## Background
We build professional drones in small series and sell them through dealers. Their customers want an open-frame FPV hexacopter: a six-rotor aircraft flown through a nose camera, for carrying sensors and small loads across sites without roads. It travels assembled in a van, and the dealers repair it. We expect to build 250 a year. It sits in the upper middle of the market: cost counts, but after payload and ease of repair.

## Goals
- Carry a 4 kg payload besides 4 kg of batteries.
- Rate each rotor at 60 N. Full thrust must be at least twice the take-off weight.
- Weigh no more than 8 kg without batteries and payload.
- Let the pilot tilt the camera by hand from level to 40° up, and keep it there in flight.
- Let a dealer change an arm, a motor or a speed controller with hand tools and no soldering.

## Constraints
- Room: 1.7 m wide and 1.5 m long with the rotors turning, and 0.4 m high standing without legs.
- Supply: two twelve-cell lithium packs, 44.4 V nominal and 50.4 V full, 65 to 110 mm high, with XT90 plugs.
- Our payload cradles, which carry the landing legs, fit four M4 threads on a 120 x 64 mm pattern underneath.
- Units that we already stock: a 22 mm wide camera with M2 side threads; a 30 x 54 x 13 mm video transmitter with M2 threads on a 20 mm square; its SMA antenna, 152 mm long above its plug; and a 156 mm control dipole, which must stand clear of metal.
- It flies from damp grass and dusty ground, but not in rain.
- We are a metalworking shop. We cannot make carbon laminate, and we can pay for only a few moulding tools.

**Design reasoning**

**1. Fifteen kilograms sets the loads**

My first budget for the empty aircraft is 6.1 kg. With a metal frame the pieces add up to about 7 kg, so I size everything for 7 + 4 + 4 = 15 kg, or 147 N. Hover then takes 24.5 N a rotor. Six rotors at 60 N give 360 N, which is 2.45 times the weight. At that pull, 4 kg of batteries or payload weighs about 100 N.

**2. Six rotors, with the wide gaps at nose and tail**

The propellers are 432 mm across, on a 535 mm radius. In an even hexagon the front blades would leave the camera a clear sector of 28° in plan. I set the front arms 32° off the centre line, which opens it to 36°. The rear arms stand at 37°, which leaves 212 mm between the rear discs for the mast. The price is a gap of only 45 mm between the side and rear discs. Spin alternates round the ring, so the rotor torques cancel.

**3. Fixed arms, hollowed from beneath**

Folding arms would pack smaller, but each hinge would carry the full root moment and add play. The van takes the aircraft open, so the arms are fixed, and all six are alike.

Carbon is out of the shop's reach. A solid 30 x 12.7 mm arm in aluminium 7075 would weigh about 0.6 kg. Pocketing it from below, to a 1.6 mm skin with diagonal ribs, brings it to about 0.3 kg. The side walls taper from 6.5 mm to 1.5 mm as the moment falls.

- Stress at the first pocket outside the hub, ribs ignored: 60 N x 409 mm x 7.1 mm / 2,940 mm⁴ = 59 MPa, far below the yield of about 500 MPa. Fatigue at the pockets' corners is still to be worked out.
- Lift at the motor: 60 x 427³ / (3 x 71,700 x about 2,600) = 8 mm. I estimate 1 mm more from the hub.

**4. A hub that clamps each root between two plates**

The roots lie between two 2.66 mm plates of aluminium 6061. Three M4 bolts hold each, one at 60 mm from the centre and two at 108 mm. Full thrust puts 60 x 427 = 25.6 N m on the outer pair. Over the 48 mm between the bolts that makes about 530 N at the inner one. A key of phenolic laminate locates the tapered roots and carries none of this moment. The bolts rise into clinch nuts, so an arm is unbolted from below and slides out.

Four more clinch nuts in the bottom plate take the payload cradle, at about 25 N each.

**5. Motors that drive the propellers directly**

A reducer would allow a smaller motor, but it adds six sets of wearing parts. An ideal 432 mm disc takes 775 W for 60 N. At 60 to 70% efficiency, and at the 6,300 to 6,550 rpm where I expect 60 N from this blade, that makes 1.6 to 1.96 N m. A 70 x 10 mm stator wound for 170 rpm/V gives 0.056 N m per ampere, so full power takes 29 to 35 A, and the controllers hold it to 35 A. Hover needs at most 1.96 x 24.5 / 60 = 0.8 N m, against 0.9 N m continuous. At 6,600 rpm the motor takes up to 6,600 / 170 + 35 x 0.15 = 44.1 V, which leaves the packs' 44.4 V hardly any room to sag.

The shaft runs in two 688 bearings with centres 40 mm apart. Thrust passes from the shaft through its end screw and washer to the lower bearing, then to a step in the base and four M4 screws in the arm. Three pins drive the propeller. Its blades are 6.8 mm thick where they leave the hub, because forward flight bends them once a turn.

Their pitch is 225 mm. With 178 mm I estimate 49 to 53 N at 6,600 rpm, and 60 N only at 7,000 to 7,300 rpm, which needs freshly charged packs. At three quarters of the radius that flatter blade stands at 9.9°. Its camber adds about 3° and the inflow takes 6.0°, which leaves 6.9° to make the 49 N. For 60 N it takes 6.9 x 60 / 49 = 8.4°, and the inflow takes 6.6°. So the blade has to stand at 8.4 + 6.6 - 3 = 12.0°, a pitch of 216 mm. The rest makes up for the inner third, which stays at 24°. I estimate 61 to 66 N from it.

**6. Speed controllers out in the rotor wash**

In the body they would need fans or a large sink. I hang each beside its arm, 324 to 392 mm out. The disc begins at 319 mm, so all but a corner of the heat sink lies beneath it. The tray is flush with the underside of the arm.

**7. Batteries on top, boards beneath them**

The payload has the underside, so the packs lie on the deck, on two rubber pads under two 38 mm straps. Twelve standoffs hold the deck 48 mm above the middle plate. In that bay the power board sits low, with the flight controller on rubber grommets above it.

Full power draws up to 6 x 35 = 210 A. That is 105 A through each of two sockets, which are rated for 90 A and for 120 A at peak. With one pack plugged in, the other socket is live, and a dropped tool could short it, so each has a silicone cap. An electronic switch in each lead would have to shed the heat of 105 A, and could open in flight. A clamp keeps pulls on the battery leads away from the power board's solder. Each arm has a 12 AWG pair with an in-line plug, and a three-pole plug at the motor. The signal lead runs unbroken to the flight controller.

**8. Camera in the nose, antennas on a leaning mast**

Two aluminium cheeks hold the camera. It turns on two shoulder screws, while two more run in arc slots that stop it at 0° and 40°. Squeezed rubber washers hold the angle.

An upright mast with this antenna would reach about 438 mm. Leaning back 45°, it reaches 343 mm. It is nylon, so that it does not shield the antennas. The video transmitter lies in its open bay.

**Making it at 250 a year**

- Arms, plates and cheeks: milled from stock plate and anodised. The key is milled from laminate. Inside corners follow the cutter.
- Standoffs, damper posts and the motors' metal parts: turned from bar or tube, then milled where needed.
- Propellers and controller holders: glass-filled nylon, injection moulded. Six a craft pay for three tools, one for each hand of propeller and one for the holder, which needs draft and no undercuts.
- Mast, dipole bracket, cheek block and lead clamp: printed in PA12, since so few are needed.
- Heat sinks: sawn from aluminium profile, so their ribs run one way.
- Battery pads and straps: cut from rubber sheet and webbing; the straps are sewn.
- Circuit boards: etched in FR4 and reflowed.
- Bought: stators, magnets, bearings, connectors, socket caps, radios, camera and fasteners.

**Assembly and service**

1. Press the frame's nuts and dowels into the middle plate, and the payload nuts into the bottom plate. Lay the middle plate on its back, add the key and bottom plate on two loose hub bolts, then slide in and bolt each arm.
2. Set down the lower half of the lead clamp, then fit the power board with its leads, the upper half, flight controller, receiver, standoffs and camera mount.
3. Build the motors and screw them on from below. Bolt on the controllers, join the plugs and tape the leads.
4. Lower the deck over the battery sockets and screw both down. Add the camera, mast, straps and socket caps, and the propellers last.

An arm or a motor changes from outside. A controller also needs the deck lifted, to unplug its signal lead.

**Check against the brief**

- Payload of 4 kg: the mounts take it in flight. Each nut is within 32 mm of an arm bolt, and even a strip of plate no wider than the nut bends at only 25 x 32 / (7.9 x 2.66² / 6) = 86 MPa, against a yield of about 275 MPa. A hard landing on the cradle's legs is to be tested, and so is the lift, with the thrust below.
- 60 N a rotor: 61 to 66 N at 6,600 rpm by estimate, but 66 N can take 38 A, and the 35 A limit then holds the rotor to 60 N; to be tested, on half-empty packs too, since the motor leaves them only 0.3 V to sag. 60 N alone takes up to 6,550 / 170 + 5.3 = 43.8 V, so their sag at 105 A has to be worked out. Beyond 0.6 V, the motor may need more rpm/V, and with it a higher current limit. The stators are rated for 30 A, and 3 x 35 = 105 A lies between a socket's 90 A and its 120 A peak, so how long both bear full power has to be tested, and full power limited to that time.
- Twice the take-off weight: 360 / 147 = 2.45 by estimate; to be tested with the thrust. It takes 49 N a rotor.
- Empty mass: about 7 kg by estimate, against 8 kg; to be weighed.
- Room: met, at 1,502 x 1,313 x 343 mm.
- Camera: its range is met. The cheeks stand exactly its 22 mm apart, with no play, so the fit and the washers' grip are to be tested. If it binds, the cheek block has to be wider.
- Repair without soldering: met, with the deck off for a controller.
- Packs: voltage and plugs met. Strap closure from 65 to 110 mm is to be tried.
- Payload pattern and the other stocked units: they fit, but the arm bolts' heads stand 4 mm proud between the payload threads. I have yet to ask the buyer whether the cradles clear them. The nearest metal to the dipole is its bracket's bolt, 11.5 mm from the boss, so radio range is to be tested.
- Damp and dust: to be tested. The motors are open; the controller boards are coated and their trays drain.
- Cost: not costed.

Two weak spots remain. I estimate an arm vibration near 78 Hz. The heaviest hover turns the rotors 67 to 70 times a second, and a climb takes them through 78, so it needs a test. Arms that shake there have to be stiffened before release. There is also no main switch: with one pack plugged in, the other socket is live. Its cap keeps a dropped tool off the pins, but only while it is on. The pilot has to lift it with the second plug in hand, and put it back as soon as a pack is unplugged. This hazard stays open until the buyer says whether that will do or a main switch is needed.

design.py (build123d, millimetres) builds the pieces and their assembly, and ends with product, the parts list, where each made piece names the folder of its shop programs. Its other words: bodies: what moves as one, the first standing still; joins: how the copies of a body hold; joints: a tree, each at 0 in the pose drawn; holds_by: the pair that keeps a setting, or hand, or load; stops: copies that meet at the end of a range; cables: drawn only; order: each copy with the way it comes from, and how far; show: about six seconds of the product at work; along: threaded on before the wire is fixed; in_place: wound, tied or threaded where it sits; carries: the load of its use; yearly: how many are made in a year; spec: the ratings, loads, sizes and flows of such a product; drives: what moves each axis; tools: tool points with their payload; balances: it walks, flies, swims or balances. Part 1 of 3:

FILE: design.py
"""FPV hexacopter, 17 inch class. The nose points to -y; left and right are as seen from in front."""
import math

from build123d import *


# ---- Layout of the rotors
MOTOR_RADIUS = 535
FRONT_ARM, REAR_ARM = 32, 37  # degrees off the fore-and-aft line
ROTORS = ["front right", "right", "rear right", "rear left", "left", "front left"]
ARM_ANGLES = [FRONT_ARM - 90, 0, 90 - REAR_ARM, 90 + REAR_ARM, 180, 270 - FRONT_ARM]
SPIN = [1, -1, 1, -1, 1, -1]  # 1 is anticlockwise from above; the two side propellers are handed so that spin alternates
BLADE_ANGLES = [-5, 76, -3, 61, -14, 66]

ARM_ALLOY, PLATE_ALLOY, LAMINATE = "aluminium 7075-T6", "aluminium 6061-T6", "phenolic laminate"  # the laminate is for the key, which only locates
PLATE_T, DECK_T, ARM_T, BAY = 2.66, 1.9, 12.7, 48
Z_BOTTOM = 4  # it stands on the heads of the arm bolts
Z_ARM = Z_BOTTOM + PLATE_T
Z_MIDDLE = Z_ARM + ARM_T
Z_BAY = Z_MIDDLE + PLATE_T
Z_DECK = Z_BAY + BAY
Z_TOP = Z_DECK + DECK_T
M2_HOLE, M3_HOLE, M4_HOLE, STACK_NUT_HOLE, PRESS_NUT_HOLE, KEY_PIN_HOLE = 2.2, 3.2, 4.2, 4.2, 5.4, 3.1
ARM_W, ARM_PAD_R, ARM_FLARE, ARM_RELIEF = 30, 31, 54, 14
ARM_SKIN, ARM_RIB, POCKET_CORNER = 1.6, 1.5, 2.5
ARM_WALLS, TRUSSES = [(126, 6.5), (484, 1.5)], [(126, 338, 6), (378, 484, 3)]  # side wall at x; from, to and diagonals of each run of ribs
ROOT_POCKET, PAD_POCKET_AT, PAD_RIM, PAD_FLOOR = (68, 100, 18), 485, 2.5, 4
ROOT_TIP, ROOT_TIP_W, ROOT_TAPER_END = 38, 12, 62  # tapered root
ROOT_BOLTS = [(60, 0), (108, -8), (108, 8)]
KEY_REACH, KEY_PLAY, KEY_BORE = 54, 0.2, 52
KEY_PINS, KEY_PIN_L, HUB_BOLTS = [(0, -32), (0, 32)], 18, [(0, -44), (0, 44)]  # they line up and hold both plates before the arms go in
LOBE_START, LOBE_END, LOBE_W = 94, 122, 40  # bottom plate
PAYLOAD_NUTS = [(x, y) for x in (60, -60) for y in (32, -32)]  # four M4 for a payload's cradle and legs
BOTTOM_WINDOW_AT, BOTTOM_WINDOW_D, MIDDLE_WINDOW_AT, MIDDLE_WINDOW_D, CENTRE_HOLE = 65, 26, 88, 46, 30
MIDDLE_WINDOWS = [(0, -205, -147, 76), (0, -135, -62, 56), (0, 96, 134, 66), (0, 166, 202, 40)]
MOTOR_BOLT_SQUARE = 30  # four M4 on a 30 mm square
STACK_SQUARE = 30.5  # four M3 on the usual 30.5 mm square
STANDOFF_D, STANDOFF_THREAD, STANDOFF_DRILLED = 7.94, 11, 14  # 5/16 inch bar
DECK_POSTS = [(25, -222), (39, -110), (105, -58), (105, 58), (50, 127)]
MAST_POST = (13, 210)
# Right halves of the outlines, from nose to tail: x, y, corner radius
MIDDLE_OUTLINE = [(43, -231, 6), (45, -212, 15), (60, -180, 20), (60, -138, 15), (84, -112, 15), (124, -84, 8),
                  (124, 74, 8), (84, 112, 15), (60, 138, 15), (40, 165, 15), (24, 219, 6)]
DECK_OUTLINE = [(46, -232, 9), (46, -185, 3), (60, -180, 3), (61, -133, 4), (125, -112, 6), (125, 110, 6),
                (58, 131, 6), (47, 163, 20), (46, 203, 5), (24, 212, 4), (23, 226, 3)]
# Slots along y: x, first y, last y, width
DECK_CENTRE_SLOTS = [(0, -163, -134, 14), (0, -96, -58, 11), (0, -40, 5, 11), (0, 60, 100, 11), (0, 131, 162, 14)]
DECK_SIDE_SLOTS = [(15, -203, -171, 8), (54, -177, -120, 5), (15, 168, 192, 7)]
PAD_SLOTS = [(40, -37, 35, 7), (70, -37, 35, 7)]
STRAP_SLOT_X, STRAP_SLOT_W, STRAP_SLOT_SPANS = 115, 5, [(-107, -62), (-42, 56), (62, 98)]
DECK_CROSS_SLOT, DECK_CROSS_SLOT_SIZE = (58, 100), (18, 3.5)
DECK_TIE_HOLES = [(18, 137), (13, 69), (17, 106), (17, -106)]
DECK_CENTRE_HOLE = (0, -108)
MAST_CABLE_HOLE, MAST_CABLE_Y = 9, 217
LINER_D, LINER_BORE, LINER_LIP = 12, 6, 1.2  # grommet in that hole
PAD_X, PAD_W, PAD_L, PAD_T, PAD_CORNER = 55, 66, 182, 2, 5

# ---- Camera: 22 mm mini case with M2 side screws
CAMERA_W, CAMERA_L, LENS_D, LENS_L = 22, 18, 15, 13
CAMERA_Y, CAMERA_Z, CAMERA_TILT = -282, Z_BAY + 17, 40
TILT_ARM, TILT_SLOT_W, PIVOT_HOLE = 6, 3.3, 3.1  # a second screw runs in an arc slot
SHOULDER_D, SHOULDER_L, SHOULDER_THREAD, CAMERA_THREAD = 3, 4, 3.8, 4.5  # shoulder screws, tight on the case
FRICTION_D, FRICTION_T = 5, 1.6  # rubber washers, squeezed by a sixth, keep the tilt
CHEEK_X = (CAMERA_W + PLATE_T) / 2
CHEEK_BACK, CHEEK_FRONT, CHEEK_BROW, CHEEK_CHIN = -203, -297, -277, Z_BAY + 27
CHEEK_WINDOW = [(y, Z_BAY + z, 4) for y, z in ((-213, 11), (-213, 39), (-266, 39), (-258, 11))]
CHEEK_BLOCK, CHEEK_BLOCK_H = (-262, -207), 9  # it is screwed to the middle plate, and both cheeks are bolted to it
CHEEK_BOLTS, BLOCK_SCREWS = [(y, Z_BAY + CHEEK_BLOCK_H / 2) for y in (-238, -256)], [(0, -213), (0, -225)]
INSERT_D, INSERT_L, INSERT_HOLE_L = 4, 4, 6  # M3 heat-set insert
TAB_Y, TAB_L, TAB_PLAY = -219, 13, 0.3
TAB_RELIEF = 2.6  # the cutter's room at the root of a tab

# ---- Motor: 7010 outrunner, 24 slots, 28 magnets, 170 rpm/V. Heights count from the top of the arm
BELL_D, BELL_BOTTOM, BELL_TOP, SEAT_Z, SEAT_D = 78, 16, 52, 67, 27
RING_BORE, RING_TOP, SPIGOT_L, RING_PRESS = 75.6, 43, 5, 0.09
CAP_BORE, CAP_CEILING = 73.8, 49
CAP_SHOULDER = [(13.5, 58), (16, 55), (36, BELL_TOP)]
VENTS, VENT_IN, VENT_OUT, VENT_SPOKE, VENT_CORNER = 12, 15.5, 36, 2.2, 1.8
BASE_D, BASE_FOOT_D, BASE_T, BASE_RIM = 76, 62, 8, 3
BASE_WINDOW_IN, BASE_WINDOW_OUT, BASE_SPOKE, BASE_CORNER, LEAD_GAP = 13.5, 34, 8, 3.5, 15
TUBE_D, TUBE_TOP, TUBE_BORE, TUBE_FLAT = 24, 45, 14, 10.3
BEARING_BORE, BEARING_D, BEARING_W, BEARING_SPLIT, BEARING_PRESS = 8, 16, 5, 10.6, 0.012  # 688 ZZ, pressed in with retaining compound, which holds when the tube is hot
STATOR_D, STATOR_BORE, STATOR_Z, STATOR_H, SLOTS = 70, 22, 27, 10, 24
STATOR_HUB, YOKE_IN, YOKE_OUT, TOOTH_W, SHOE_W, SHOE_T = 25.5, 47.5, 52, 3, 7.2, 1.3
COIL_W, COIL_END, LEAD_RING_R, LEAD_RING_Z = 6.4, 4.5, 29, 21
MAGNETS, MAGNET_W, AIR_GAP, GLUE_GAP = 28, 6.4, 0.5, 0.03
SHAFT_TOP, SHAFT_THREAD_Z, SHAFT_PRESS, COLLAR_D = 94, 80, 0.03, 10.4  # M8 nose, collar and press seat
SHAFT_TAP, SHAFT_DRILLED, RELIEF_W, RELIEF_D, CENTRE_D = 9, 12, 1.1, 7.5, 3.2
KEEPER_T, JOURNAL_D = 1, 7.99  # the shaft slides into its bearings
PRELOAD_CORD, COLLAR_Z = 1, TUBE_TOP + 0.8  # an O-ring under the collar takes up the end float
PIN_D, PIN_L, PIN_R, PIN_SUNK, PIN_LEAD = 3, 10, 10.5, 6, 0.3  # three drive pins, pressed to the floor of their holes

PROP_R, PROP_PITCH, ROOT_PITCH_ANGLE, TIP_CORNER = 216, 225, 24, 5
HUB_D, HUB_H, HUB_BORE, HUB_WALL, HUB_WEB, HUB_DRAFT = 34, 15, 8.15, 3, 2.5, 1
HUB_CORES, HUB_CORE = 12, (7.6, 3.3)  # the cores in the underside are all slots for the pins, so the hub is driven however it seats
BLADE_START, BLADE_Z, BLADE_EDGE = 12, 6.8, 0.9
# Even stations from root to tip: trailing edge, leading edge, thickness
BLADE = [(-9, 8, 4.4), (-12.5, 10, 4.4), (-16.5, 13, 4.2), (-19.5, 15.5, 3.9), (-21, 16.5, 3.6), (-21, 16.5, 3.3), (-20.5, 16, 3),
         (-19, 15, 2.7), (-17, 14, 2.4), (-15, 12.5, 2.2), (-13, 11, 2), (-10.5, 9.5, 1.8), (-8, 7.5, 1.6)]
ROOT_BELLY, BELLY_END = 3, 63  # the underside swells toward the hub, where forward flight bends the blade once a turn
AEROFOIL = [(0, 0), (0.25, 0.55), (0.5, 0.9), (0.7, 1), (0.88, 0.72), (1, 0)]  # from the trailing edge: part of chord, part of thickness

# ---- Speed controller, beside the arm. x runs outward from its middle, y from the arm's centre line
ESC_AT, ESC_L, ESC_W, ESC_WALL = 358, 68, 34, 2
SADDLE_L, SADDLE_T, SADDLE_LIP, SADDLE_PLAY, SADDLE_SCREWS = 60, 3, 2.5, 0.2, 20
ESC_Y = ARM_W / 2 + SADDLE_PLAY + ESC_W / 2
TRAY_BOTTOM, TRAY_TOP = Z_ARM, Z_ARM + 20  # flush with the arm, so that a landing is taken by the hub and the motor pads
TRAY_POST, TRAY_LEDGE, TRAY_DRAFT, TRAY_DRAIN_D, TRAY_DRAIN_X = 6.4, 1.4, 0.7, 3, 22
TRAY_WINDOW_W, TRAY_WINDOW_H = 19, 6
TRAY_PANEL = (52, 10, 0.8)  # it runs out at the bottom, so that the mould needs no slide
SINK_BASE, SINK_H, SINK_RIBS, SINK_RIB_W, SINK_ROOT_R = 2, 7.5, 6, 5.5, 1
SINK_VENTS, SINK_VENT = 4, (14, 4)
SINK_SCREW_L, SINK_GRIP, SINK_DRILLED = 16, 3.5, 6
SINK_SCREWS = [(sx * (ESC_L - SINK_RIB_W - 0.5) / 2, sy * (ESC_W - TRAY_POST - 0.6) / 2) for sx in (-1, 1) for sy in (-1, 1)]
BOARD_T, BOARD_PLAY = 1.6, 0.3
BOARD_ROOM, MOSFET_H = 1.7, 1  # between board and sink
GAP_PAD_X, GAP_PAD = 14.5, (17, 24, 1)  # on the six upper MOSFETs, squeezed to 0.7: 4 K/W from chips to sink
END_PAD_X, END_PAD = 27.8, (7, 19, 2)  # they hold the board down on its ledges
Z_ESC = TRAY_TOP - BOARD_ROOM - BOARD_T
ESC_PAD_X, PHASE_PITCH, ESC_PLUS_Y, ESC_MINUS_Y, ESC_SIGNAL_Y = 27.5, 7, -0.6, 6.4, -6.9  # the leads lie flat on solder pads under the board

# ---- Wiring on the arms
FULL_VOLTS, MOTOR_AMPS = 50.4, 35  # twelve cells; one motor at full power
PLUG_AT, PLUG_L, PLUG_W, PLUG_H, XT90_PITCH = 221, 42, 21, 10, 11  # XT90
TAPE_T, PLUG_WRAP_W, LEAD_WRAP_W = 0.5, 11, 20
PLUG_COVER_W = PLUG_L - 2 * PLUG_WRAP_W - 1
SUPPLY_WRAP_AT, SUPPLY_HUMP, PHASE_WRAP_AT = 262, (18, 6.5), 448
PHASE_PLUG, PHASE_PLUG_PITCH = (24, 20, 8), 6  # MR60, under the phase wrap
SUPPLY_D, PHASE_D, BATTERY_D, SIGNAL_D, COAX_D = 4.5, 3.6, 6.5, 2, 1.8  # 12, 14 and 8 AWG silicone wire

# ---- Boards in the bay
SPACER_D, SPACER_H = 6, 6
POWER_D, POWER_T, POWER_PAD_R, POWER_PAD_PITCH = 104, 2, 45, 9
TONGUE_W, TONGUE_END, PACK_PLUS_X, PACK_MINUS_X, PACK_PAD_Y = 48, 64, 6, 18, 55  # the battery leads lie side by side, and none crosses a pad
CLAMP_Y, CLAMP_L, CLAMP_W, CLAMP_SCREW_X, CLAMP_BITE = 78, 60, 10, 26, 0.3  # two equal halves grip these leads
CONTROL_W, CONTROL_CORNER, GROMMET_D, GROMMET_WAIST, GROMMET_LIP = 52, 4, 7.5, 5.5, 2.4
POST_D, SLEEVE_D, GROMMET_SQUEEZE = 7, 4.2, 0.35  # the screws clamp through the posts, which set the squeeze
POST_FOOT_D, POST_FOOT_H = 5.5, 1  # the posts are joined to the frame, so their feet keep clear of the battery's copper
CONTROL_PLUG_IN, CONTROL_PLUG_PITCH = 3.5, 9
POWER_PLUG = (0, -46)
Z_POWER = Z_BAY + SPACER_H
POST_H = SPACER_H + 2 * (GROMMET_LIP - GROMMET_SQUEEZE) + BOARD_T
Z_POWER_TOP = Z_POWER + POWER_T
Z_CONTROL = Z_POWER_TOP + SPACER_H + GROMMET_LIP - GROMMET_SQUEEZE
Z_PACK_LEADS = Z_POWER_TOP + BATTERY_D / 2
RECEIVER_Y, RECEIVER = 150, (13, 22, 4)

# ---- Battery sockets (XT90 panel type) and straps
SOCKET_AT, SOCKET_W, SOCKET_L, SOCKET_PROUD, SOCKET_DEEP, SOCKET_SCREWS = (35, 180), 13, 24, 5, 12, 32
SOCKET_CAP_T, SOCKET_CAP_Z = 1.5, 2  # wall; the skirt ends above the heads of the socket's screws
STRAP_W, STRAP_T, FRONT_STRAP_Y, REAR_STRAP_Y = 38, 1.5, -84.5, 33
BUCKLE_WIRE, BUCKLE_L, BUCKLE_SPAN, BUCKLE_R = 4, 44, 12, 3  # welded ring, 40 inside for 38 mm webbing
CLOSURE_T, HOOK_START = 1, 8  # loop tape over the deck and hook tape along the whole tail close on packs 65 to 110 high
FRONT_BUCKLE, REAR_BUCKLE = (131, 11), (78, 9)
EYE_R = (BUCKLE_WIRE + STRAP_T) / 2 + 0.1
# A strap's run as x, height over the deck and radius of each bend; a positive radius turns anticlockwise
SLOT_R, HUG_R, HUG_IN = STRAP_SLOT_W / 2, 2.3, 1.05
HUG_X, HUG_Z = STRAP_SLOT_X - SLOT_R - HUG_IN, HUG_IN - DECK_T
SEAM, CLOSED = STRAP_T + 0.1, STRAP_T + 2 * CLOSURE_T  # from layer to layer where the eye is sewn, and where the tail lies closed
UNDER_DECK = [(STRAP_SLOT_X + SLOT_R, -0.9, SLOT_R), (HUG_X, HUG_Z, -HUG_R), (-HUG_X, HUG_Z, -HUG_R), (-STRAP_SLOT_X - SLOT_R, 0, SLOT_R)]
FRONT_TURN, FRONT_BOW = (158, 7.4, -6), [(-70, -34, -60), (60, 207, 200)]
REAR_TURN, REAR_BOW, REAR_CURL = (141, 19, -10), [(-110, -106, -150), (48, 64, 60)], [(101, 34, 13), (72, 6, 46), (41, 30, 13)]

# ---- Mast. In its own frame y runs up the mast and z toward the nose
MAST_Y, MAST_LIFT, MAST_LEAN = 214, 8, 45
MAST_BACK, MAST_FACE, MAST_WEB = -10, 8, 3
FOOT_W, FOOT_FLOOR = 46, 5
FOOT_SIDE = [(-12, 0, 0), (12, 0, 0), (12, 4, 0), (18, 10, 2), (2, 26, 3), (-12, 12, 4)]
MAST_OUTLINE = [(20, 8, 0), (20, 24, 3), (22.5, 29, 3), (22.5, 98, 30), (17, 118, 10), (17, 130, 2), (14, 130, 0), (10, 148, 0), (10, 168, 3)]
MAST_BAY_W, MAST_BAY, MAST_WINDOW_W, MAST_WINDOW_END = 32, (20, 97), 14, 118
MAST_EAR, MAST_EAR_D, FOOT_BOSS, FOOT_BOSS_D, FOOT_BOSS_H = (15.5, 126), 8, (2, 12), 16, 2
RAIL_FLUTE, RAIL_BOSS, RAIL_BOSS_D, RELIEF = (19.25, 34, 86, 2.5), (19.25, 93), 6, 1
COAX_CLIP, COAX_CLIP_D, COAX_CLIP_L, COAX_CLIP_BORE = (21.5, 116, 2), 9, 5, 4.2  # the coax's plug passes through it
BRACKET_BOLT_Y, MAST_BOLT_Z = 158, -6
HEAD_GROOVE_W, HEAD_FLOOR, HEAD_GROOVE_END, NECK_D, NECK_BORE = 8, -2.5, 163, 11.5, 4.8
HEAD_PAD, HEAD_TOP, JACK_PILOT = (19, 12, 7), 187, 1.7
JACK_FLANGE, JACK_SCREWS, SMA_THREAD, SMA_L, SMA_PITCH = (16, 6, 1.6), 12.2, 6.35, 8, 0.706  # SMA, 1/4-36, two-hole flange
SMA_NUT_Y, SMA_NUT_L, SMA_FERRULE = 4, 8, 7
STEM_D, BOOT_L, ANTENNA_L, CAP_D, CAP_H = 4.4, 22, 152, 38, 16
FILTER_Y, FILTER = 127, (MAST_WINDOW_W - 0.4, 16, 9)
TRANSMITTER_Y, TRANSMITTER, TRANSMITTER_SQUARE = 62, (30, 54, 13), 20
DIPOLE_X, DIPOLE_Y, DIPOLE_L, DIPOLE_D, DIPOLE_CLIPS = 45, 162, 156, 4, (134, 188)
BRACKET_HUB, BRACKET_T, STRUT_W, CLIP_D, CLIP_L, CLIP_MOUTH = (10, 25, 150, 167), 8, 2.6, 7, 7, 3.2
CLIP_BORE = DIPOLE_D - 0.3  # it bites into the soft sleeve

ABOVE = (Align.CENTER, Align.CENTER, Align.MIN)
BELOW = (Align.CENTER, Align.CENTER, Align.MAX)
DRILL_POINT = 0.3  # length of a 118 degree point over the drill's diameter


# ---------------------------------------------------------------- helpers
def turned(point, angle):
    c, s = math.cos(math.radians(angle)), math.sin(math.radians(angle))
    return (point[0] * c - point[1] * s, point[0] * s + point[1] * c, *point[2:])


def both_sides(points):
    return [(side * x, *rest) for x, *rest in points for side in (1, -1)]


def whole(half):
    return [*half, *((-x, y, r) for x, y, r in reversed(half))]


def square(side):
    return [(x * side / 2, y * side / 2) for x, y in ((1, 1), (-1, 1), (-1, -1), (1, -1))]


def rounded(corners):
    """A face inside corners (x, y, radius), each rounded by its own radius."""
    arcs = []
    for before, (x, y, r), after in zip([corners[-1], *corners], corners, [*corners[1:], corners[0]]):
        at = Vector(x, y)
        off, on = (Vector(before[:2]) - at).normalized(), (Vector(after[:2]) - at).normalized()
        half = math.radians(off.get_angle(on)) / 2
        arcs.append((at + off * (r / math.tan(half)), at + (off + on).normalized() * (r / math.sin(half) - r), at + on * (r / math.tan(half))))
    edges = []
    for (start, middle, end), (following, _, _) in zip(arcs, [*arcs[1:], arcs[0]]):
        if (end - start).length > 1e-6:
            edges.append(Edge.make_three_point_arc(start, middle, end))
        if (following - end).length > 1e-6:
            edges.append(Edge.make_line(end, following))
    face = Face(Wire(edges))
    return face if face.normal_at().Z > 0 else -face


def slots(rows):
    """The faces of slots (x, first y, last y, width)."""
    return [Pos(x, (y0 + y1) / 2) * rounded([(sx * w / 2, sy * (y1 - y0) / 2, min(w / 2, 5)) for sx, sy in square(2)]) for x, y0, y1, w in rows]


def inset(triangle, by):
    """The corners of a triangle whose sides have all moved in by so much."""
    corners = [Vector(corner) for corner in triangle]
    sides = [(corners[k - 1] - corners[k - 2]).length for k in range(3)]
    centre = sum((corner * side for corner, side in zip(corners, sides)), Vector()) / sum(sides)
    radius = (corners[1] - corners[0]).cross(corners[2] - corners[0]).length / sum(sides)
    return [tuple(corner + (centre - corner) * (by / radius))[:2] for corner in corners]


def straights(run):
    """The straight stretches of a band that lies round the bends of run: start, end and heading of each."""
    found = []
    for (x0, y0, r0), (x1, y1, r1) in zip(run, run[1:]):
        heading = math.atan2(y1 - y0, x1 - x0) - math.asin((r1 - r0) / math.hypot(x1 - x0, y1 - y0))
        right = Vector(math.sin(heading), -math.cos(heading))
        found.append((Vector(x0, y0) + right * r0, Vector(x1, y1) + right * r1, heading))
    return found


def beside(run, by):
    """The run that lies so far to the left of another."""
    return [(x, z, r - by) for x, z, r in run]


def back(run):
    return [(x, z, -r) for x, z, r in reversed(run)]


def strap_run(buckle, turn, over_deck, tail):
    """From the end that is doubled back and sewn, round the buckle, under the deck, over it and back through the buckle."""
    x, z = buckle
    return [*back(beside([turn, UNDER_DECK[0]], -SEAM)), (x + BUCKLE_SPAN / 2, z, -EYE_R), turn, *UNDER_DECK, *over_deck, (x - BUCKLE_SPAN / 2, z, EYE_R), *tail]


def band(run, thickness):
    """The edge view of a band of that thickness along run."""
    edges, ends = [], []
    for side in (thickness / 2, -thickness / 2):
        lines = [(a + (off := Vector(math.sin(h), -math.cos(h)) * side), b + off, h) for a, b, h in straights(run)]
        edges += [Edge.make_line(a, b) for a, b, _ in lines]
        edges += [Edge.make_tangent_arc(b, (math.cos(h), math.sin(h), 0), following[0]) for (_, b, h), following in zip(lines, lines[1:])]
        ends.append((lines[0][0], lines[-1][1]))
    return Face(Wire([*edges, *(Edge.make_line(a, b) for a, b in zip(*ends))]))


def section(points):
    """A half section (radius, height) to revolve about z."""
    return Plane.XZ * Face(Wire.make_polygon(points))


def blind_hole(d, depth, start=0, way=-1):
    return [(0, start), (d / 2, start), (d / 2, start + way * depth), (0, start + way * (depth + DRILL_POINT * d))]


def tapped_hole(d, core, thread, drilled, start=0, way=-1):
    return [(0, start), (d / 2, start), (d / 2, start + way * thread), (core / 2, start + way * thread), *blind_hole(core, drilled, start, way)[2:]]


def spoked_window(inner, outer, count, spoke, corner):
    """One of count windows between spokes of even width, lying about +x."""
    half = math.pi / count
    apex = spoke / 2 / math.sin(half)
    wedge = Face(Wire.make_polygon([(apex, 0), (2 * outer, -(2 * outer - apex) * math.tan(half)), (2 * outer, (2 * outer - apex) * math.tan(half))]))
    window = (wedge & Face(Wire.make_circle(outer), [Wire.make_circle(inner)])).face()
    return window.fillet_2d(corner, window.vertices())


ARM_BOLTS = [turned(bolt, angle) for angle in ARM_ANGLES for bolt in ROOT_BOLTS]
FRAME_BOLTS = [*ARM_BOLTS, *HUB_BOLTS]
SIDE_GAPS = [(ARM_ANGLES[k] + ARM_ANGLES[k + 1]) / 2 for k in (0, 1, 3, 4)]
CLAMP_SCREWS = both_sides([(CLAMP_SCREW_X, CLAMP_Y)])
POSTS = both_sides([*DECK_POSTS, MAST_POST])
TAB_SLOTS = both_sides([(CHEEK_X, TAB_Y - (TAB_L + PLATE_T + TAB_PLAY) / 2, TAB_Y + (TAB_L + PLATE_T + TAB_PLAY) / 2, PLATE_T + TAB_PLAY)])
FRONT_OVER_DECK, FRONT_TAIL = [(-112, 13, -10), *FRONT_BOW], back(beside(FRONT_BOW, CLOSED))
REAR_OVER_DECK, REAR_TAIL = [(-138, 42, -7), *REAR_BOW], [(86, 9, -7), *REAR_CURL, (54, 15, 0)]
FRONT_RUN = strap_run(FRONT_BUCKLE, FRONT_TURN, FRONT_OVER_DECK, FRONT_TAIL)
REAR_RUN = strap_run(REAR_BUCKLE, REAR_TURN, REAR_OVER_DECK, REAR_TAIL)
SOCKET_SCREWS_AT = both_sides([(SOCKET_AT[0], SOCKET_AT[1] + way * SOCKET_SCREWS / 2) for way in (-1, 1)])


# ---------------------------------------------------------------- frame
def arm_outline():
    side = [(ROOT_TIP, -ROOT_TIP_W / 2, 4), (ROOT_TAPER_END, -ARM_W / 2, 20), (MOTOR_RADIUS - ARM_FLARE, -ARM_W / 2, 40),
            (MOTOR_RADIUS - 10, -ARM_PAD_R, ARM_PAD_R), (MOTOR_RADIUS + ARM_PAD_R, -ARM_PAD_R, ARM_PAD_R)]
    return rounded([*side, *((x, -y, r) for x, y, r in reversed(side))])


def arm_pockets():
    """The face and depth of each pocket: triangles between diagonal ribs, and plain ones at the root, the holder's nuts and the motor."""
    (x0, wall0), (x1, wall1) = ARM_WALLS
    half = lambda x: ARM_W / 2 - wall0 - (wall1 - wall0) * (x - x0) / (x1 - x0)
    shapes = []
    for start, end, diagonals in TRUSSES:
        nodes = [(x := start + (end - start) * min(max(k, 0), diagonals) / diagonals, (-1) ** k * (half(x) + ARM_RIB / 2)) for k in range(-1, diagonals + 2)]
        shapes += [inset(nodes[k:k + 3], ARM_RIB / 2) for k in range(diagonals + 1)]
    for start, end, width in (ROOT_POCKET, (TRUSSES[0][1] + ARM_RIB / 2, TRUSSES[1][0] - ARM_RIB / 2, 2 * half(ESC_AT))):
        shapes.append([((start + end) / 2 + x * (end - start), y * width) for x, y in square(1)])
    rim = ARM_PAD_R - PAD_RIM
    pad = [(PAD_POCKET_AT, PAD_RIM - ARM_W / 2, POCKET_CORNER), (MOTOR_RADIUS - 9, -rim, rim), (MOTOR_RADIUS + rim, -rim, rim)]
    return [*((rounded([(x, y, POCKET_CORNER) for x, y in shape]), ARM_T - ARM_SKIN) for shape in shapes),
            (rounded([*pad, *((x, -y, r) for x, y, r in reversed(pad))]), ARM_T - PAD_FLOOR)]


def make_arm():
    with BuildPart() as arm:
        extrude(arm_outline(), ARM_T)
        for pocket, depth in arm_pockets():
            extrude(pocket, depth, mode=Mode.SUBTRACT)
        with Locations(*ROOT_BOLTS):
            Hole(M4_HOLE / 2)
        with Locations((ESC_AT - SADDLE_SCREWS / 2, 0), (ESC_AT + SADDLE_SCREWS / 2, 0)):
            Hole(M3_HOLE / 2)
        with Locations((MOTOR_RADIUS, 0)):
            Hole(ARM_RELIEF / 2)
            with Locations(*square(MOTOR_BOLT_SQUARE)):
                Hole(M4_HOLE / 2)
    return arm.part


def make_root_key():
    flank = ROOT_TIP_W / 2 + (ARM_W - ROOT_TIP_W) / 2 * (KEY_REACH - ROOT_TIP) / (ROOT_TAPER_END - ROOT_TIP) + KEY_PLAY
    floor = (ROOT_TIP - KEY_PLAY, ROOT_TIP_W / 2 + KEY_PLAY / 2)
    notch = [(KEY_REACH, -flank, 2), (floor[0], -floor[1], 4), (*floor, 4), (KEY_REACH, flank, 2)]
    with BuildPart() as key:
        extrude(rounded([turned(corner, angle) for angle in ARM_ANGLES for corner in notch]), ARM_T)
        Hole(KEY_BORE / 2)
        with Locations(*HUB_BOLTS):
            Hole(M4_HOLE / 2)
        with Locations(*KEY_PINS):
            Hole(KEY_PIN_HOLE / 2)
    return key.part


def make_bottom_plate():
    lobe = [(LOBE_START, -LOBE_W / 2, 10), (LOBE_END, -LOBE_W / 2, 8), (LOBE_END, LOBE_W / 2, 8), (LOBE_START, LOBE_W / 2, 10)]
    with BuildPart() as plate:
        extrude(rounded([turned(corner, angle) for angle in ARM_ANGLES for corner in lobe]), PLATE_T)
        with GridLocations(0, 2 * BOTTOM_WINDOW_AT, 1, 2):
            Hole(BOTTOM_WINDOW_D / 2)
        with Locations(*FRAME_BOLTS):
            Hole(M4_HOLE / 2)
        with Locations(*PAYLOAD_NUTS):
            Hole(PRESS_NUT_HOLE / 2)
        with Locations(*KEY_PINS):
            Hole(KEY_PIN_HOLE / 2)
    return plate.part


def make_middle_plate():
    with BuildPart() as plate:
        extrude(rounded(whole(MIDDLE_OUTLINE)), PLATE_T)
        Hole(CENTRE_HOLE / 2)
        with Locations(*[turned((MIDDLE_WINDOW_AT, 0), angle) for angle in SIDE_GAPS]):
            Hole(MIDDLE_WINDOW_D / 2)
        with Locations(*FRAME_BOLTS):
            Hole(PRESS_NUT_HOLE / 2)
        with Locations(*POSTS):
            Hole(M4_HOLE / 2)
        with Locations(*square(STACK_SQUARE), *CLAMP_SCREWS):
            Hole(STACK_NUT_HOLE / 2)
        with Locations(*BLOCK_SCREWS):
            Hole(M3_HOLE / 2)
        with Locations(*KEY_PINS):  # reamed 0.02 under for a press
            Hole(PIN_D / 2)
        extrude(slots([*TAB_SLOTS, *MIDDLE_WINDOWS]), PLATE_T, mode=Mode.SUBTRACT)
    return plate.part


def make_top_deck():
    strap_slots = [(STRAP_SLOT_X, *span, STRAP_SLOT_W) for span in STRAP_SLOT_SPANS]
    socket_slot = (SOCKET_AT[0], SOCKET_AT[1] - SOCKET_L / 2 - 0.2, SOCKET_AT[1] + SOCKET_L / 2 + 0.2, SOCKET_W + 0.4)
    with BuildPart() as deck:
        extrude(rounded(whole(DECK_OUTLINE)), DECK_T)
        extrude(slots([*DECK_CENTRE_SLOTS, *TAB_SLOTS, *both_sides([*DECK_SIDE_SLOTS, *PAD_SLOTS, *strap_slots, socket_slot])]), DECK_T, mode=Mode.SUBTRACT)
        with BuildSketch():
            with Locations(*both_sides([DECK_CROSS_SLOT])):
                SlotOverall(*DECK_CROSS_SLOT_SIZE)
        extrude(amount=DECK_T, mode=Mode.SUBTRACT)
        with Locations(*POSTS):
            Hole(M4_HOLE / 2)
        with Locations(*SOCKET_SCREWS_AT, *both_sides(DECK_TIE_HOLES), DECK_CENTRE_HOLE):
            Hole(M3_HOLE / 2)
        with Locations((0, MAST_CABLE_Y)):
            Hole(MAST_CABLE_HOLE / 2)
    return deck.part


def make_camera_cheek():
    """x is the aircraft's y, and y its height."""
    spare = math.degrees((TILT_SLOT_W - SHOULDER_D) / 2 / TILT_ARM)
    with BuildPart() as cheek:
        with BuildSketch():
            add(rounded([(CHEEK_BACK, Z_BAY, 1), (CHEEK_BACK, Z_DECK, 1), (CHEEK_BROW, Z_DECK, 10), (CHEEK_FRONT, CHEEK_CHIN, 8), (CHEEK_FRONT, Z_BAY, 4)]))
            with Locations((TAB_Y, Z_BAY + BAY / 2)):
                Rectangle(TAB_L, BAY + 2 * DECK_T)
                with GridLocations(TAB_L + TAB_RELIEF, BAY, 2, 2):
                    Circle(TAB_RELIEF / 2, mode=Mode.SUBTRACT)
            add(rounded(CHEEK_WINDOW), mode=Mode.SUBTRACT)
            with Locations(*CHEEK_BOLTS):
                Circle(M3_HOLE / 2, mode=Mode.SUBTRACT)
            with Locations((CAMERA_Y, CAMERA_Z)):
                Circle(PIVOT_HOLE / 2, mode=Mode.SUBTRACT)
                SlotArc(Edge.make_circle(TILT_ARM, start_angle=spare - CAMERA_TILT, end_angle=-spare), TILT_SLOT_W, mode=Mode.SUBTRACT)
        extrude(amount=PLATE_T)
    return cheek.part


def make_cheek_block():
    front, rear = CHEEK_BLOCK
    with BuildPart() as spacer:
        extrude(Pos(0, (front + rear) / 2) * rounded([(x * CAMERA_W, y * (rear - front), 1.5) for x, y in square(1)]), CHEEK_BLOCK_H)
        with Locations(*[Location((0, y, z - Z_BAY), (0, 90, 0)) for y, z in CHEEK_BOLTS]):
            Hole(M3_HOLE / 2 + 0.1)
        with Locations(*BLOCK_SCREWS):
            Cylinder(INSERT_D / 2, INSERT_HOLE_L, align=ABOVE, mode=Mode.SUBTRACT)
    return spacer.part


def make_standoff():
    with BuildPart() as standoff:
        Cylinder(STANDOFF_D / 2, BAY, align=ABOVE)
        chamfer(standoff.edges().filter_by(GeomType.CIRCLE), 0.3)
        for start, way in ((0, 1), (BAY, -1)):
            revolve(section(tapped_hole(4, 3.3, STANDOFF_THREAD, STANDOFF_DRILLED, start, way)), Axis.Z, mode=Mode.SUBTRACT)
    return standoff.part


def make_battery_pad():
    with BuildPart() as pad:
        with BuildSketch():
            RectangleRounded(PAD_W, PAD_L, PAD_CORNER)
        extrude(amount=PAD_T)
        extrude(slots([(x - PAD_X, *rest) for x, *rest in PAD_SLOTS]), PAD_T, mode=Mode.SUBTRACT)
    return pad.part


def strap(run, thickness=STRAP_T):
    with BuildPart() as webbing:
        extrude(Plane.XZ * band(run, thickness), STRAP_W / 2, both=True)
    return webbing.part


def make_front_strap():
    return strap(FRONT_RUN)


def make_rear_strap():
    return strap(REAR_RUN)


def closure(run, skip=0):
    """A tape sewn to the outer face of a strap along run, from so far past its first bend."""
    start, end, _ = straights(run)[0]
    x, z, _ = start + (end - start).normalized() * skip
    return strap(beside([(x, z, 0), *run[1:]], (STRAP_T + CLOSURE_T) / 2), CLOSURE_T)


def make_loop_tape():
    return closure([UNDER_DECK[-1], *FRONT_OVER_DECK])


def make_rear_loop_tape():
    return closure([UNDER_DECK[-1], *REAR_OVER_DECK])


def make_hook_tape():
    return closure(FRONT_RUN[-len(FRONT_TAIL) - 1:], HOOK_START)


def make_curled_hook_tape():
    return closure(REAR_RUN[-len(REAR_TAIL) - 1:], HOOK_START)


def make_buckle():
    with BuildPart() as buckle:
        with BuildSketch(Plane((BUCKLE_SPAN / 2, 0, 0), z_dir=(0, 1, 0))):
            Circle(BUCKLE_WIRE / 2)
        sweep(path=rounded([(x * BUCKLE_SPAN, y * BUCKLE_L, BUCKLE_R) for x, y in square(1)]).outer_wire())
    return buckle.part


# ---------------------------------------------------------------- motor
SEAT_OD = STATOR_BORE - 2 * GLUE_GAP
BASE_OUTSIDE = [(BASE_FOOT_D / 2, 0), (BASE_D / 2, BASE_T - BASE_RIM), (BASE_D / 2, BASE_T - 0.5), (BASE_D / 2 - 0.5, BASE_T), (TUBE_D / 2 + 1, BASE_T), (TUBE_D / 2, BASE_T + 1),
                (TUBE_D / 2, STATOR_Z), (SEAT_OD / 2, STATOR_Z), (SEAT_OD / 2, TUBE_TOP - 0.5), (SEAT_OD / 2 - 0.5, TUBE_TOP)]
SEAT_R = (BEARING_D - BEARING_PRESS) / 2
BEARING_SEAT = [(SEAT_R + 0.3, 0), (SEAT_R, 0.3), (SEAT_R, BEARING_W), (TUBE_BORE / 2, BEARING_W)]
SPIGOT_Z, SPIGOT_R = RING_TOP - SPIGOT_L, (RING_BORE + RING_PRESS) / 2
CAP_TOP = [(SEAT_D / 2, SEAT_Z), *CAP_SHOULDER, (BELL_D / 2 - 1, BELL_TOP), (BELL_D / 2, BELL_TOP - 1)]
CAP_SPIGOT = [(BELL_D / 2, RING_TOP), (SPIGOT_R, RING_TOP), (SPIGOT_R, SPIGOT_Z + 0.6), (SPIGOT_R - 0.3, SPIGOT_Z)]
CAP_INSIDE = [(CAP_BORE / 2, SPIGOT_Z), (CAP_BORE / 2, CAP_CEILING - 0.5), (CAP_BORE / 2 - 0.5, CAP_CEILING), (BEARING_BORE / 2 + 0.3, CAP_CEILING), (BEARING_BORE / 2, CAP_CEILING + 0.3)]
PINS = [turned((PIN_R, 0), angle) for angle in (0, 120, 240)]


def base_window():
    return spoked_window(BASE_WINDOW_IN, BASE_WINDOW_OUT, 4, BASE_SPOKE, BASE_CORNER)


def cap_vent():
    return spoked_window(VENT_IN, VENT_OUT, VENTS, VENT_SPOKE, VENT_CORNER)


def make_motor_base():
    with BuildPart() as base:
        revolve(section([*BASE_OUTSIDE, *((r, TUBE_TOP - z) for r, z in BEARING_SEAT), *reversed(BEARING_SEAT)]), Axis.Z)
        with BuildSketch():
            with PolarLocations(0, 4):
                add(base_window())
            with Locations((-BASE_WINDOW_OUT, 0)):
                Rectangle(BASE_D - BASE_FOOT_D, LEAD_GAP)
            with Locations(*square(MOTOR_BOLT_SQUARE)):
                Circle(2)
        extrude(amount=BASE_T, mode=Mode.SUBTRACT)
        with Locations((TUBE_FLAT, 0, STATOR_Z)):
            Box(TUBE_D, TUBE_D, TUBE_TOP, align=(Align.MIN, Align.CENTER, Align.MIN), mode=Mode.SUBTRACT)
    return base.part


def make_bell_cap():
    with BuildPart() as cap:
        revolve(section([(BEARING_BORE / 2, SEAT_Z), *CAP_TOP, *CAP_SPIGOT, *CAP_INSIDE]), Axis.Z)
        with BuildSketch(Plane.XY.offset(CAP_CEILING)):
            with PolarLocations(0, VENTS):
                add(cap_vent())
        extrude(amount=SEAT_Z - CAP_CEILING, mode=Mode.SUBTRACT)
        with Locations(*[(x, y, SEAT_Z) for x, y in PINS]):
            CounterSinkHole(PIN_D / 2, PIN_D / 2 + PIN_LEAD, PIN_SUNK, 90)
    return cap.part


def make_flux_ring():
    with BuildPart() as ring:
        with BuildSketch(Plane.XY.offset(BELL_BOTTOM)):
            Circle(BELL_D / 2)
            Circle(RING_BORE / 2, mode=Mode.SUBTRACT)
        extrude(amount=RING_TOP - BELL_BOTTOM)
        chamfer(ring.edges().filter_by(GeomType.CIRCLE).group_by(Axis.Z)[-1], 0.3)
    return ring.part


def make_motor_shaft():
    r, journal, seat, neck = BEARING_BORE / 2, JOURNAL_D / 2, (BEARING_BORE + SHAFT_PRESS) / 2, RELIEF_D / 2
    with BuildPart() as shaft:
        revolve(section([(0, 0), (journal - 0.4, 0), (journal, 0.4), (journal, COLLAR_Z - RELIEF_W), (neck, COLLAR_Z - RELIEF_W), (neck, COLLAR_Z), (COLLAR_D / 2, COLLAR_Z),
                         (COLLAR_D / 2, CAP_CEILING), (neck, CAP_CEILING), (neck, CAP_CEILING + RELIEF_W), (seat, CAP_CEILING + RELIEF_W), (seat, SEAT_Z),
                         (r, SEAT_Z), (r, SHAFT_TOP - 0.8), (r - 0.8, SHAFT_TOP), (CENTRE_D / 2, SHAFT_TOP), (0, SHAFT_TOP - CENTRE_D / 2 * math.sqrt(3))]), Axis.Z)
        revolve(section(tapped_hole(4, 3.3, SHAFT_TAP, SHAFT_DRILLED, 0, 1)), Axis.Z, mode=Mode.SUBTRACT)
    return shaft.part


def tube(outside, bore, height):
    with BuildPart() as ring:
        Cylinder(outside / 2, height, align=ABOVE)
        Hole(bore / 2)
    return ring.part


def make_retaining_washer():
    return tube(COLLAR_D, M4_HOLE, KEEPER_T)


def make_stator_core():
    with BuildPart() as core:
        with BuildSketch(Plane.XY.offset(STATOR_Z)):
            Circle(YOKE_OUT / 2)
            Circle(YOKE_IN / 2, mode=Mode.SUBTRACT)
            Circle(STATOR_HUB / 2)
            with PolarLocations((STATOR_HUB + YOKE_IN) / 4, 6):
                Rectangle((YOKE_IN - STATOR_HUB) / 2 + 1, 2.4)
            with PolarLocations((YOKE_OUT + STATOR_D) / 4 - 0.5, SLOTS):
                Rectangle((STATOR_D - YOKE_OUT) / 2, TOOTH_W)
            with PolarLocations(STATOR_D / 2, SLOTS):
                Rectangle(2 * SHOE_T, SHOE_W)
            Circle(STATOR_D / 2, mode=Mode.INTERSECT)
        extrude(amount=STATOR_H)
        with BuildSketch():
            Circle(STATOR_BORE / 2)
            with Locations((TUBE_FLAT + GLUE_GAP, 0)):
                Rectangle(TUBE_D, TUBE_D, align=(Align.MIN, Align.CENTER), mode=Mode.SUBTRACT)
        extrude(amount=TUBE_TOP, mode=Mode.SUBTRACT)
    return core.part


def make_stator_winding():
    with BuildPart() as coil:
        with BuildSketch(Plane.YZ.offset(YOKE_OUT / 2 + 0.2)):
            with Locations((0, STATOR_Z + STATOR_H / 2)):
                SlotOverall(STATOR_H + 2 * COIL_END, COIL_W, rotation=90)
                Rectangle(TOOTH_W, STATOR_H, mode=Mode.SUBTRACT)
        extrude(amount=(STATOR_D - YOKE_OUT) / 2 - SHOE_T - 0.4)
    with BuildPart() as winding:
        revolve(section([(LEAD_RING_R + x, LEAD_RING_Z + 1.5 + y) for x, y in square(3)]), Axis.Z)
        with PolarLocations(0, SLOTS):
            add(coil.part)
    return winding.part


def make_rotor_magnets():
    outer = RING_BORE / 2 - GLUE_GAP
    with BuildPart() as magnets:
        with BuildSketch(Plane.XY.offset(STATOR_Z)):
            with PolarLocations(outer, MAGNETS):
                Rectangle(MAGNET_W, MAGNET_W)
            Circle(outer, mode=Mode.INTERSECT)
            Circle(STATOR_D / 2 + AIR_GAP, mode=Mode.SUBTRACT)
        extrude(amount=STATOR_H)
        with BuildSketch(Plane.XY.offset(STATOR_Z + STATOR_H)):  # the comb that spaces them
            Circle(outer)
            Circle(STATOR_D / 2 + 2 * AIR_GAP, mode=Mode.SUBTRACT)
        extrude(amount=SPIGOT_Z - STATOR_Z - STATOR_H)
    return magnets.part


# ---------------------------------------------------------------- propeller
def blade_stations():
    """Radius, trailing edge, leading edge, thickness and slope of each station."""
    radii = [BLADE_START + k * (PROP_R - BLADE_START) / (len(BLADE) - 1) for k in range(len(BLADE))]
    return [(r, *row, min(PROP_PITCH / (2 * math.pi * r), math.tan(math.radians(ROOT_PITCH_ANGLE)))) for r, row in zip(radii, BLADE)]


def aerofoil(r, trailing, leading, thick, slope):
    belly = ROOT_BELLY * (max(BELLY_END - r, 0) / (BELLY_END - BLADE_START)) ** 2
    chord = [Vector(r, y := trailing + part * (leading - trailing), BLADE_Z + y * slope) for part, _ in AEROFOIL]
    low = [point - Vector(0, 0, part * belly) for point, (_, part) in zip(chord, AEROFOIL)]
    high = [point + Vector(0, 0, BLADE_EDGE + part * (thick - BLADE_EDGE)) for point, (_, part) in zip(chord, AEROFOIL)]
    under, back = (Edge.make_spline(side, parameters=[part for part, _ in AEROFOIL]) for side in (low, high))
    return Face(Wire([under, Edge.make_line(low[0], high[0]), back, Edge.make_line(high[-1], low[-1])]))


def make_anticlockwise_propeller():
    lean = HUB_H / 2 * math.tan(math.radians(HUB_DRAFT))
    trailing, leading, _ = BLADE[-1]
    tip = rounded([(0, -HUB_D, 0), (PROP_R - 30, -HUB_D, 0), (PROP_R - 30, trailing - 8, 0), (PROP_R, trailing + 0.3, TIP_CORNER),
                   (PROP_R, leading - 0.3, TIP_CORNER), (PROP_R - 30, leading + 8, 0), (PROP_R - 30, HUB_D, 0), (0, HUB_D, 0)])
    with BuildPart() as blade:
        loft([aerofoil(*station) for station in blade_stations()])
        extrude(Pos(-0.01, 0) * tip, 2 * HUB_H, both=True, mode=Mode.INTERSECT)
    with BuildPart() as propeller:
        revolve(section([(0, 0), (HUB_D / 2 - lean, 0), (HUB_D / 2, HUB_H / 2), (HUB_D / 2 - lean, HUB_H), (0, HUB_H)]), Axis.Z)
        with PolarLocations(0, 3):
            add(blade.part)
        with BuildSketch():
            with PolarLocations(PIN_R + 0.2, HUB_CORES):
                SlotOverall(*HUB_CORE)
        extrude(amount=HUB_H - HUB_WEB, taper=0.7, mode=Mode.SUBTRACT)
        Hole(HUB_BORE / 2)
    return propeller.part


def make_clockwise_propeller():
    with BuildPart() as propeller:
        add(mirror(make_anticlockwise_propeller(), Plane.XZ, mode=Mode.PRIVATE))
    return propeller.part


# ---------------------------------------------------------------- speed controller
RIB_PITCH = (ESC_L - SINK_RIB_W) / (SINK_RIBS - 1)
SINK_GROOVES = [(k - (SINK_RIBS - 2) / 2) * RIB_PITCH for k in range(SINK_RIBS - 1)]
Z_SINK_SCREW = TRAY_TOP + SINK_GRIP - SINK_SCREW_L
ESC_SUPPLY_PADS = [(-ESC_PAD_X, ESC_PLUS_Y), (-ESC_PAD_X, ESC_MINUS_Y)]
ESC_PHASE_PADS = [(ESC_PAD_X, phase * PHASE_PITCH) for phase in (-1, 0, 1)]

def tray_room(less, corner, ledge=0):
    """The room between the tray's walls and corner posts, smaller all round by less."""
    x, y, post_x, post_y = (ESC_L / 2 - ESC_WALL - less, ESC_W / 2 - ESC_WALL - less - ledge, ESC_L / 2 - TRAY_POST - less, ESC_W / 2 - TRAY_POST - less)
    return rounded(whole([(post_x, -y, corner), (post_x, -post_y, 1), (x, -post_y, corner), (x, post_y, corner), (post_x, post_y, 1), (post_x, y, corner)]))


def holder_outside():
    """Tray and saddle before they are hollowed; the mould parts at the top of the arm."""
    side, top = ARM_W / 2 + SADDLE_PLAY, Z_MIDDLE + SADDLE_T
    tray = Pos(0, ESC_Y, Z_MIDDLE) * rounded([(x * ESC_L, y * ESC_W, 2) for x, y in square(1)])
    lip = Pos(0, -side - SADDLE_LIP / 2, Z_MIDDLE) * rounded([(x * SADDLE_L, y * SADDLE_LIP, 0) for x, y in square(1)])
    saddle = rounded([(side + 1, top, 0), (-side - SADDLE_LIP, top, 2), (-side - SADDLE_LIP, Z_MIDDLE, 0), (side + 1, Z_MIDDLE, 0)])
    with BuildPart() as outside:
        extrude(tray, TRAY_TOP - Z_MIDDLE, taper=TRAY_DRAFT)
        extrude(tray, TRAY_BOTTOM - Z_MIDDLE, taper=TRAY_DRAFT)
        extrude(Plane.YZ * saddle, SADDLE_L / 2, both=True)
        extrude(lip, 1 - ARM_T, taper=TRAY_DRAFT)
    return outside.part


def holder_inside():
    """The board's seat, the room under it, the ways for the leads and two drains."""
    floor = TRAY_BOTTOM + ESC_WALL
    window = rounded([(x * (TRAY_WINDOW_W + 0.4 * (y > 0)), TRAY_TOP + 1 if y > 0 else Z_ESC - TRAY_WINDOW_H, 1.5 * (y < 0)) for x, y in square(1)])
    with BuildPart() as inside:
        extrude(Pos(0, ESC_Y, Z_ESC) * tray_room(0, 0.8), TRAY_TOP + 1 - Z_ESC, taper=-TRAY_DRAFT)
        extrude(Pos(0, ESC_Y, Z_ESC) * tray_room(0, 0.8, TRAY_LEDGE), floor - Z_ESC, taper=TRAY_DRAFT)
        extrude(Pos(0, ESC_Y) * (Plane.YZ * window), ESC_L, both=True)
        with Locations(*both_sides([(TRAY_DRAIN_X, ESC_Y, TRAY_BOTTOM)])):
            Cylinder(TRAY_DRAIN_D / 2, ESC_WALL, align=ABOVE)
    return inside.part


def holder_panel():
    width, height, depth = TRAY_PANEL
    floor, foot = Pos(0, ESC_Y + ESC_W / 2 - depth, Z_MIDDLE) * Rot(-TRAY_DRAFT, 0, 0), TRAY_BOTTOM - Z_MIDDLE
    return floor * (Plane.XZ * rounded(whole([(width / 2 + 0.2, foot - 1, 0), (width / 2, foot + height, 2)])))


def make_controller_holder():
    outside, inside = holder_outside(), holder_inside()
    with BuildPart() as holder:
        add(outside)
        add(inside, mode=Mode.SUBTRACT)
        extrude(holder_panel(), ESC_WALL, dir=(0, 1, 0), mode=Mode.SUBTRACT)
        with Locations(*[(x, ESC_Y + y, Z_SINK_SCREW) for x, y in SINK_SCREWS]):
            Hole(M2_HOLE / 2 + 0.1)
            Cone(2.1, 2, Z_SINK_SCREW - TRAY_BOTTOM, align=BELOW, mode=Mode.SUBTRACT)
        with GridLocations(SADDLE_SCREWS, 0, 2, 1):
            Hole(M3_HOLE / 2 + 0.1)
    return holder.part


def sink_profile():
    half = (RIB_PITCH - SINK_RIB_W) / 2
    grooves = [corner for x in SINK_GROOVES for corner in ((x - half, SINK_H, 1), (x - half, SINK_BASE, SINK_ROOT_R), (x + half, SINK_BASE, SINK_ROOT_R), (x + half, SINK_H, 1))]
    return rounded([(-ESC_L / 2, 0, 0.4), (-ESC_L / 2, SINK_H, 1), *grooves, (ESC_L / 2, SINK_H, 1), (ESC_L / 2, 0, 0.4)])


def make_heat_sink():
    with BuildPart() as screw_hole:
        revolve(section(tapped_hole(2, 1.6, SINK_GRIP + 1, SINK_DRILLED, 0, 1)), Axis.Z)
    with BuildPart() as sink:
        extrude(Plane.XZ * sink_profile(), ESC_W / 2, both=True)
        with BuildSketch():
            with Locations(*[(x, 0) for x in SINK_GROOVES[:SINK_VENTS]]):
                SlotOverall(*SINK_VENT, rotation=90)
        extrude(amount=SINK_BASE, mode=Mode.SUBTRACT)
        with Locations(*SINK_SCREWS):
            add(screw_hole.part, mode=Mode.SUBTRACT)
    return sink.part


def make_controller_board():
    with BuildPart() as board:
        extrude(tray_room(BOARD_PLAY, 1), BOARD_T)
    return board.part


def soft_pad(length, width, thickness):
    with BuildPart() as pad:
        with BuildSketch():
            RectangleRounded(length, width, 1)
        extrude(amount=thickness)
    return pad.part


def make_thermal_pad():
    return soft_pad(*GAP_PAD)


def make_end_pad():
    return soft_pad(*END_PAD)


# ---------------------------------------------------------------- boards and units in the bay
ARM_PADS = [turned((POWER_PAD_R, side * POWER_PAD_PITCH / 2), angle) for angle in ARM_ANGLES for side in (-1, 1)]  # plus, then minus
PACK_PADS = both_sides([(PACK_PLUS_X, PACK_PAD_Y), (PACK_MINUS_X, PACK_PAD_Y)])
CLAMP_H = Z_PACK_LEADS - Z_BAY


def make_power_board():
    with BuildPart() as board:
        with BuildSketch() as outline:
            Circle(POWER_D / 2)
            Rectangle(TONGUE_W, TONGUE_END, align=(Align.CENTER, Align.MIN))
            fillet(outline.vertices().filter_by_position(Axis.Y, POWER_D / 4, TONGUE_END), 2)
        extrude(amount=POWER_T)
        with Locations(*square(STACK_SQUARE)):
            Hole(M3_HOLE / 2)
    return board.part


def make_lead_clamp():
    """One half; z = 0 is the face where the two meet."""
    with BuildPart() as clamp:
        with BuildSketch():
            RectangleRounded(CLAMP_L, CLAMP_W, 2)
        extrude(amount=CLAMP_H)
        with Locations(*[Location((x, 0, 0), (90, 0, 0)) for x, _ in PACK_PADS]):
            Hole(BATTERY_D / 2 - CLAMP_BITE)
        with GridLocations(2 * CLAMP_SCREW_X, 0, 2, 1):
            Hole(M3_HOLE / 2 + 0.1)
    return clamp.part


def make_flight_controller():
    with BuildPart() as board:
        with BuildSketch():
            RectangleRounded(CONTROL_W, CONTROL_W, CONTROL_CORNER)
        extrude(amount=BOARD_T)
        with Locations(*square(STACK_SQUARE)):
            Hole(GROMMET_WAIST / 2)
    return board.part


def make_stack_spacer():
    return tube(SPACER_D, M3_HOLE, SPACER_H)


def make_damper_post():
    with BuildPart() as post:
        Cylinder(POST_FOOT_D / 2, POST_FOOT_H, align=ABOVE)
        with Locations((0, 0, POST_FOOT_H)):
            Cylinder(POST_D / 2, SPACER_H - POST_FOOT_H, align=ABOVE)
        Cylinder(SLEEVE_D / 2, POST_H, align=ABOVE)
        Hole(M3_HOLE / 2)
    return post.part


def grommet(outside, waist, bore, lip, panel):
    top = 2 * lip + panel
    with BuildPart() as part:
        revolve(section([(d / 2, z) for d, z in ((bore, 0), (outside, 0), (outside, lip), (waist, lip), (waist, top - lip), (outside, top - lip), (outside, top), (bore, top))]), Axis.Z)
    return part.part


def block(size, corner):
    with BuildPart() as unit:
        Box(*size, align=ABOVE)
        fillet(unit.edges().filter_by(Axis.Z), corner)
    return unit.part


def make_camera():
    with BuildPart() as camera:
        Box(CAMERA_W, CAMERA_L, CAMERA_W)
        fillet(camera.edges().filter_by(Axis.Y), 2.5)
        with Locations(Plane.XZ.offset(CAMERA_L / 2)):
            Cylinder(LENS_D / 2 - 1.5, LENS_L, align=ABOVE)
            with Locations((0, 0, LENS_L)):
                Cylinder(LENS_D / 2, LENS_L / 2, align=BELOW)
                Cone(LENS_D / 4, LENS_D / 2 - 1, 1.5, align=BELOW, mode=Mode.SUBTRACT)
        with Locations(*[Location((side * CAMERA_W / 2, y, 0), (0, side * 90, 0)) for side in (1, -1) for y in (0, TILT_ARM)]):
            Hole(1, CAMERA_THREAD)
    return camera.part


def make_battery_socket():
    """z = 0 is the underside of the deck."""
    top = DECK_T + SOCKET_PROUD
    with BuildPart() as socket:
        with BuildSketch(Plane.XY.offset(-SOCKET_DEEP)):
            RectangleRounded(SOCKET_W, SOCKET_L, 5)
        extrude(amount=SOCKET_DEEP + top)
        with BuildSketch():
            RectangleRounded(SOCKET_W, SOCKET_SCREWS + 8, 4)
            with GridLocations(0, SOCKET_SCREWS, 1, 2):
                Circle(1.5, mode=Mode.SUBTRACT)
        extrude(amount=-4)
        with BuildSketch(Plane.XY.offset(top)):
            RectangleRounded(SOCKET_W - 3, SOCKET_L - 3, 3.5)
        extrude(amount=-11, mode=Mode.SUBTRACT)
        with Locations((0, 0, -SOCKET_DEEP - 3)), GridLocations(0, XT90_PITCH, 1, 2):
            Cylinder(2.25, SOCKET_DEEP + top + 2, align=ABOVE)
    return socket.part


def make_socket_cap():
    """z = 0 is the top of the deck."""
    with BuildPart() as cover:
        with BuildSketch(Plane.XY.offset(SOCKET_CAP_Z)):
            RectangleRounded(SOCKET_W + 2 * SOCKET_CAP_T, SOCKET_L + 2 * SOCKET_CAP_T, 5 + SOCKET_CAP_T)
        extrude(amount=SOCKET_PROUD + SOCKET_CAP_T - SOCKET_CAP_Z)
        with BuildSketch(Plane.XY.offset(SOCKET_CAP_Z)):
            RectangleRounded(SOCKET_W, SOCKET_L, 5)
        extrude(amount=SOCKET_PROUD - SOCKET_CAP_Z, mode=Mode.SUBTRACT)
    return cover.part


def make_arm_plug():
    with BuildPart() as plug:
        with BuildSketch(Plane.YZ):
            RectangleRounded(PLUG_W, PLUG_H, 2, align=(Align.CENTER, Align.MIN))
        extrude(amount=PLUG_L / 2, both=True)
        with Locations((0, 0, PLUG_H)), GridLocations(4, 0, 3, 1):  # grip
            Box(1, PLUG_W - 6, 0.5, align=BELOW, mode=Mode.SUBTRACT)
    return plug.part


def make_phase_plug():
    length, width, height = PHASE_PLUG
    with BuildPart() as plug:
        with BuildSketch(Plane.YZ):
            RectangleRounded(width, height, 2, align=(Align.CENTER, Align.MIN))
        extrude(amount=length / 2, both=True)
    return plug.part


def wrap(width, hump_w, hump_h):
    """Tape round the arm and what lies on it; z = 0 is the top of the arm."""
    inside = rounded(whole([(ARM_W / 2, -ARM_T, 0), (ARM_W / 2, 0, 0), (hump_w / 2, hump_h, 0)]))
    with BuildPart() as tape:
        with BuildSketch(Plane.YZ):
            add(inside)
            offset(amount=TAPE_T)
            add(inside, mode=Mode.SUBTRACT)
        extrude(amount=width / 2, both=True)
    return tape.part


# ---------------------------------------------------------------- mast
MAST_PLANE = Plane((0, 0, MAST_LIFT), (1, 0, 0), (0, -math.sin(math.radians(MAST_LEAN)), math.cos(math.radians(MAST_LEAN))))
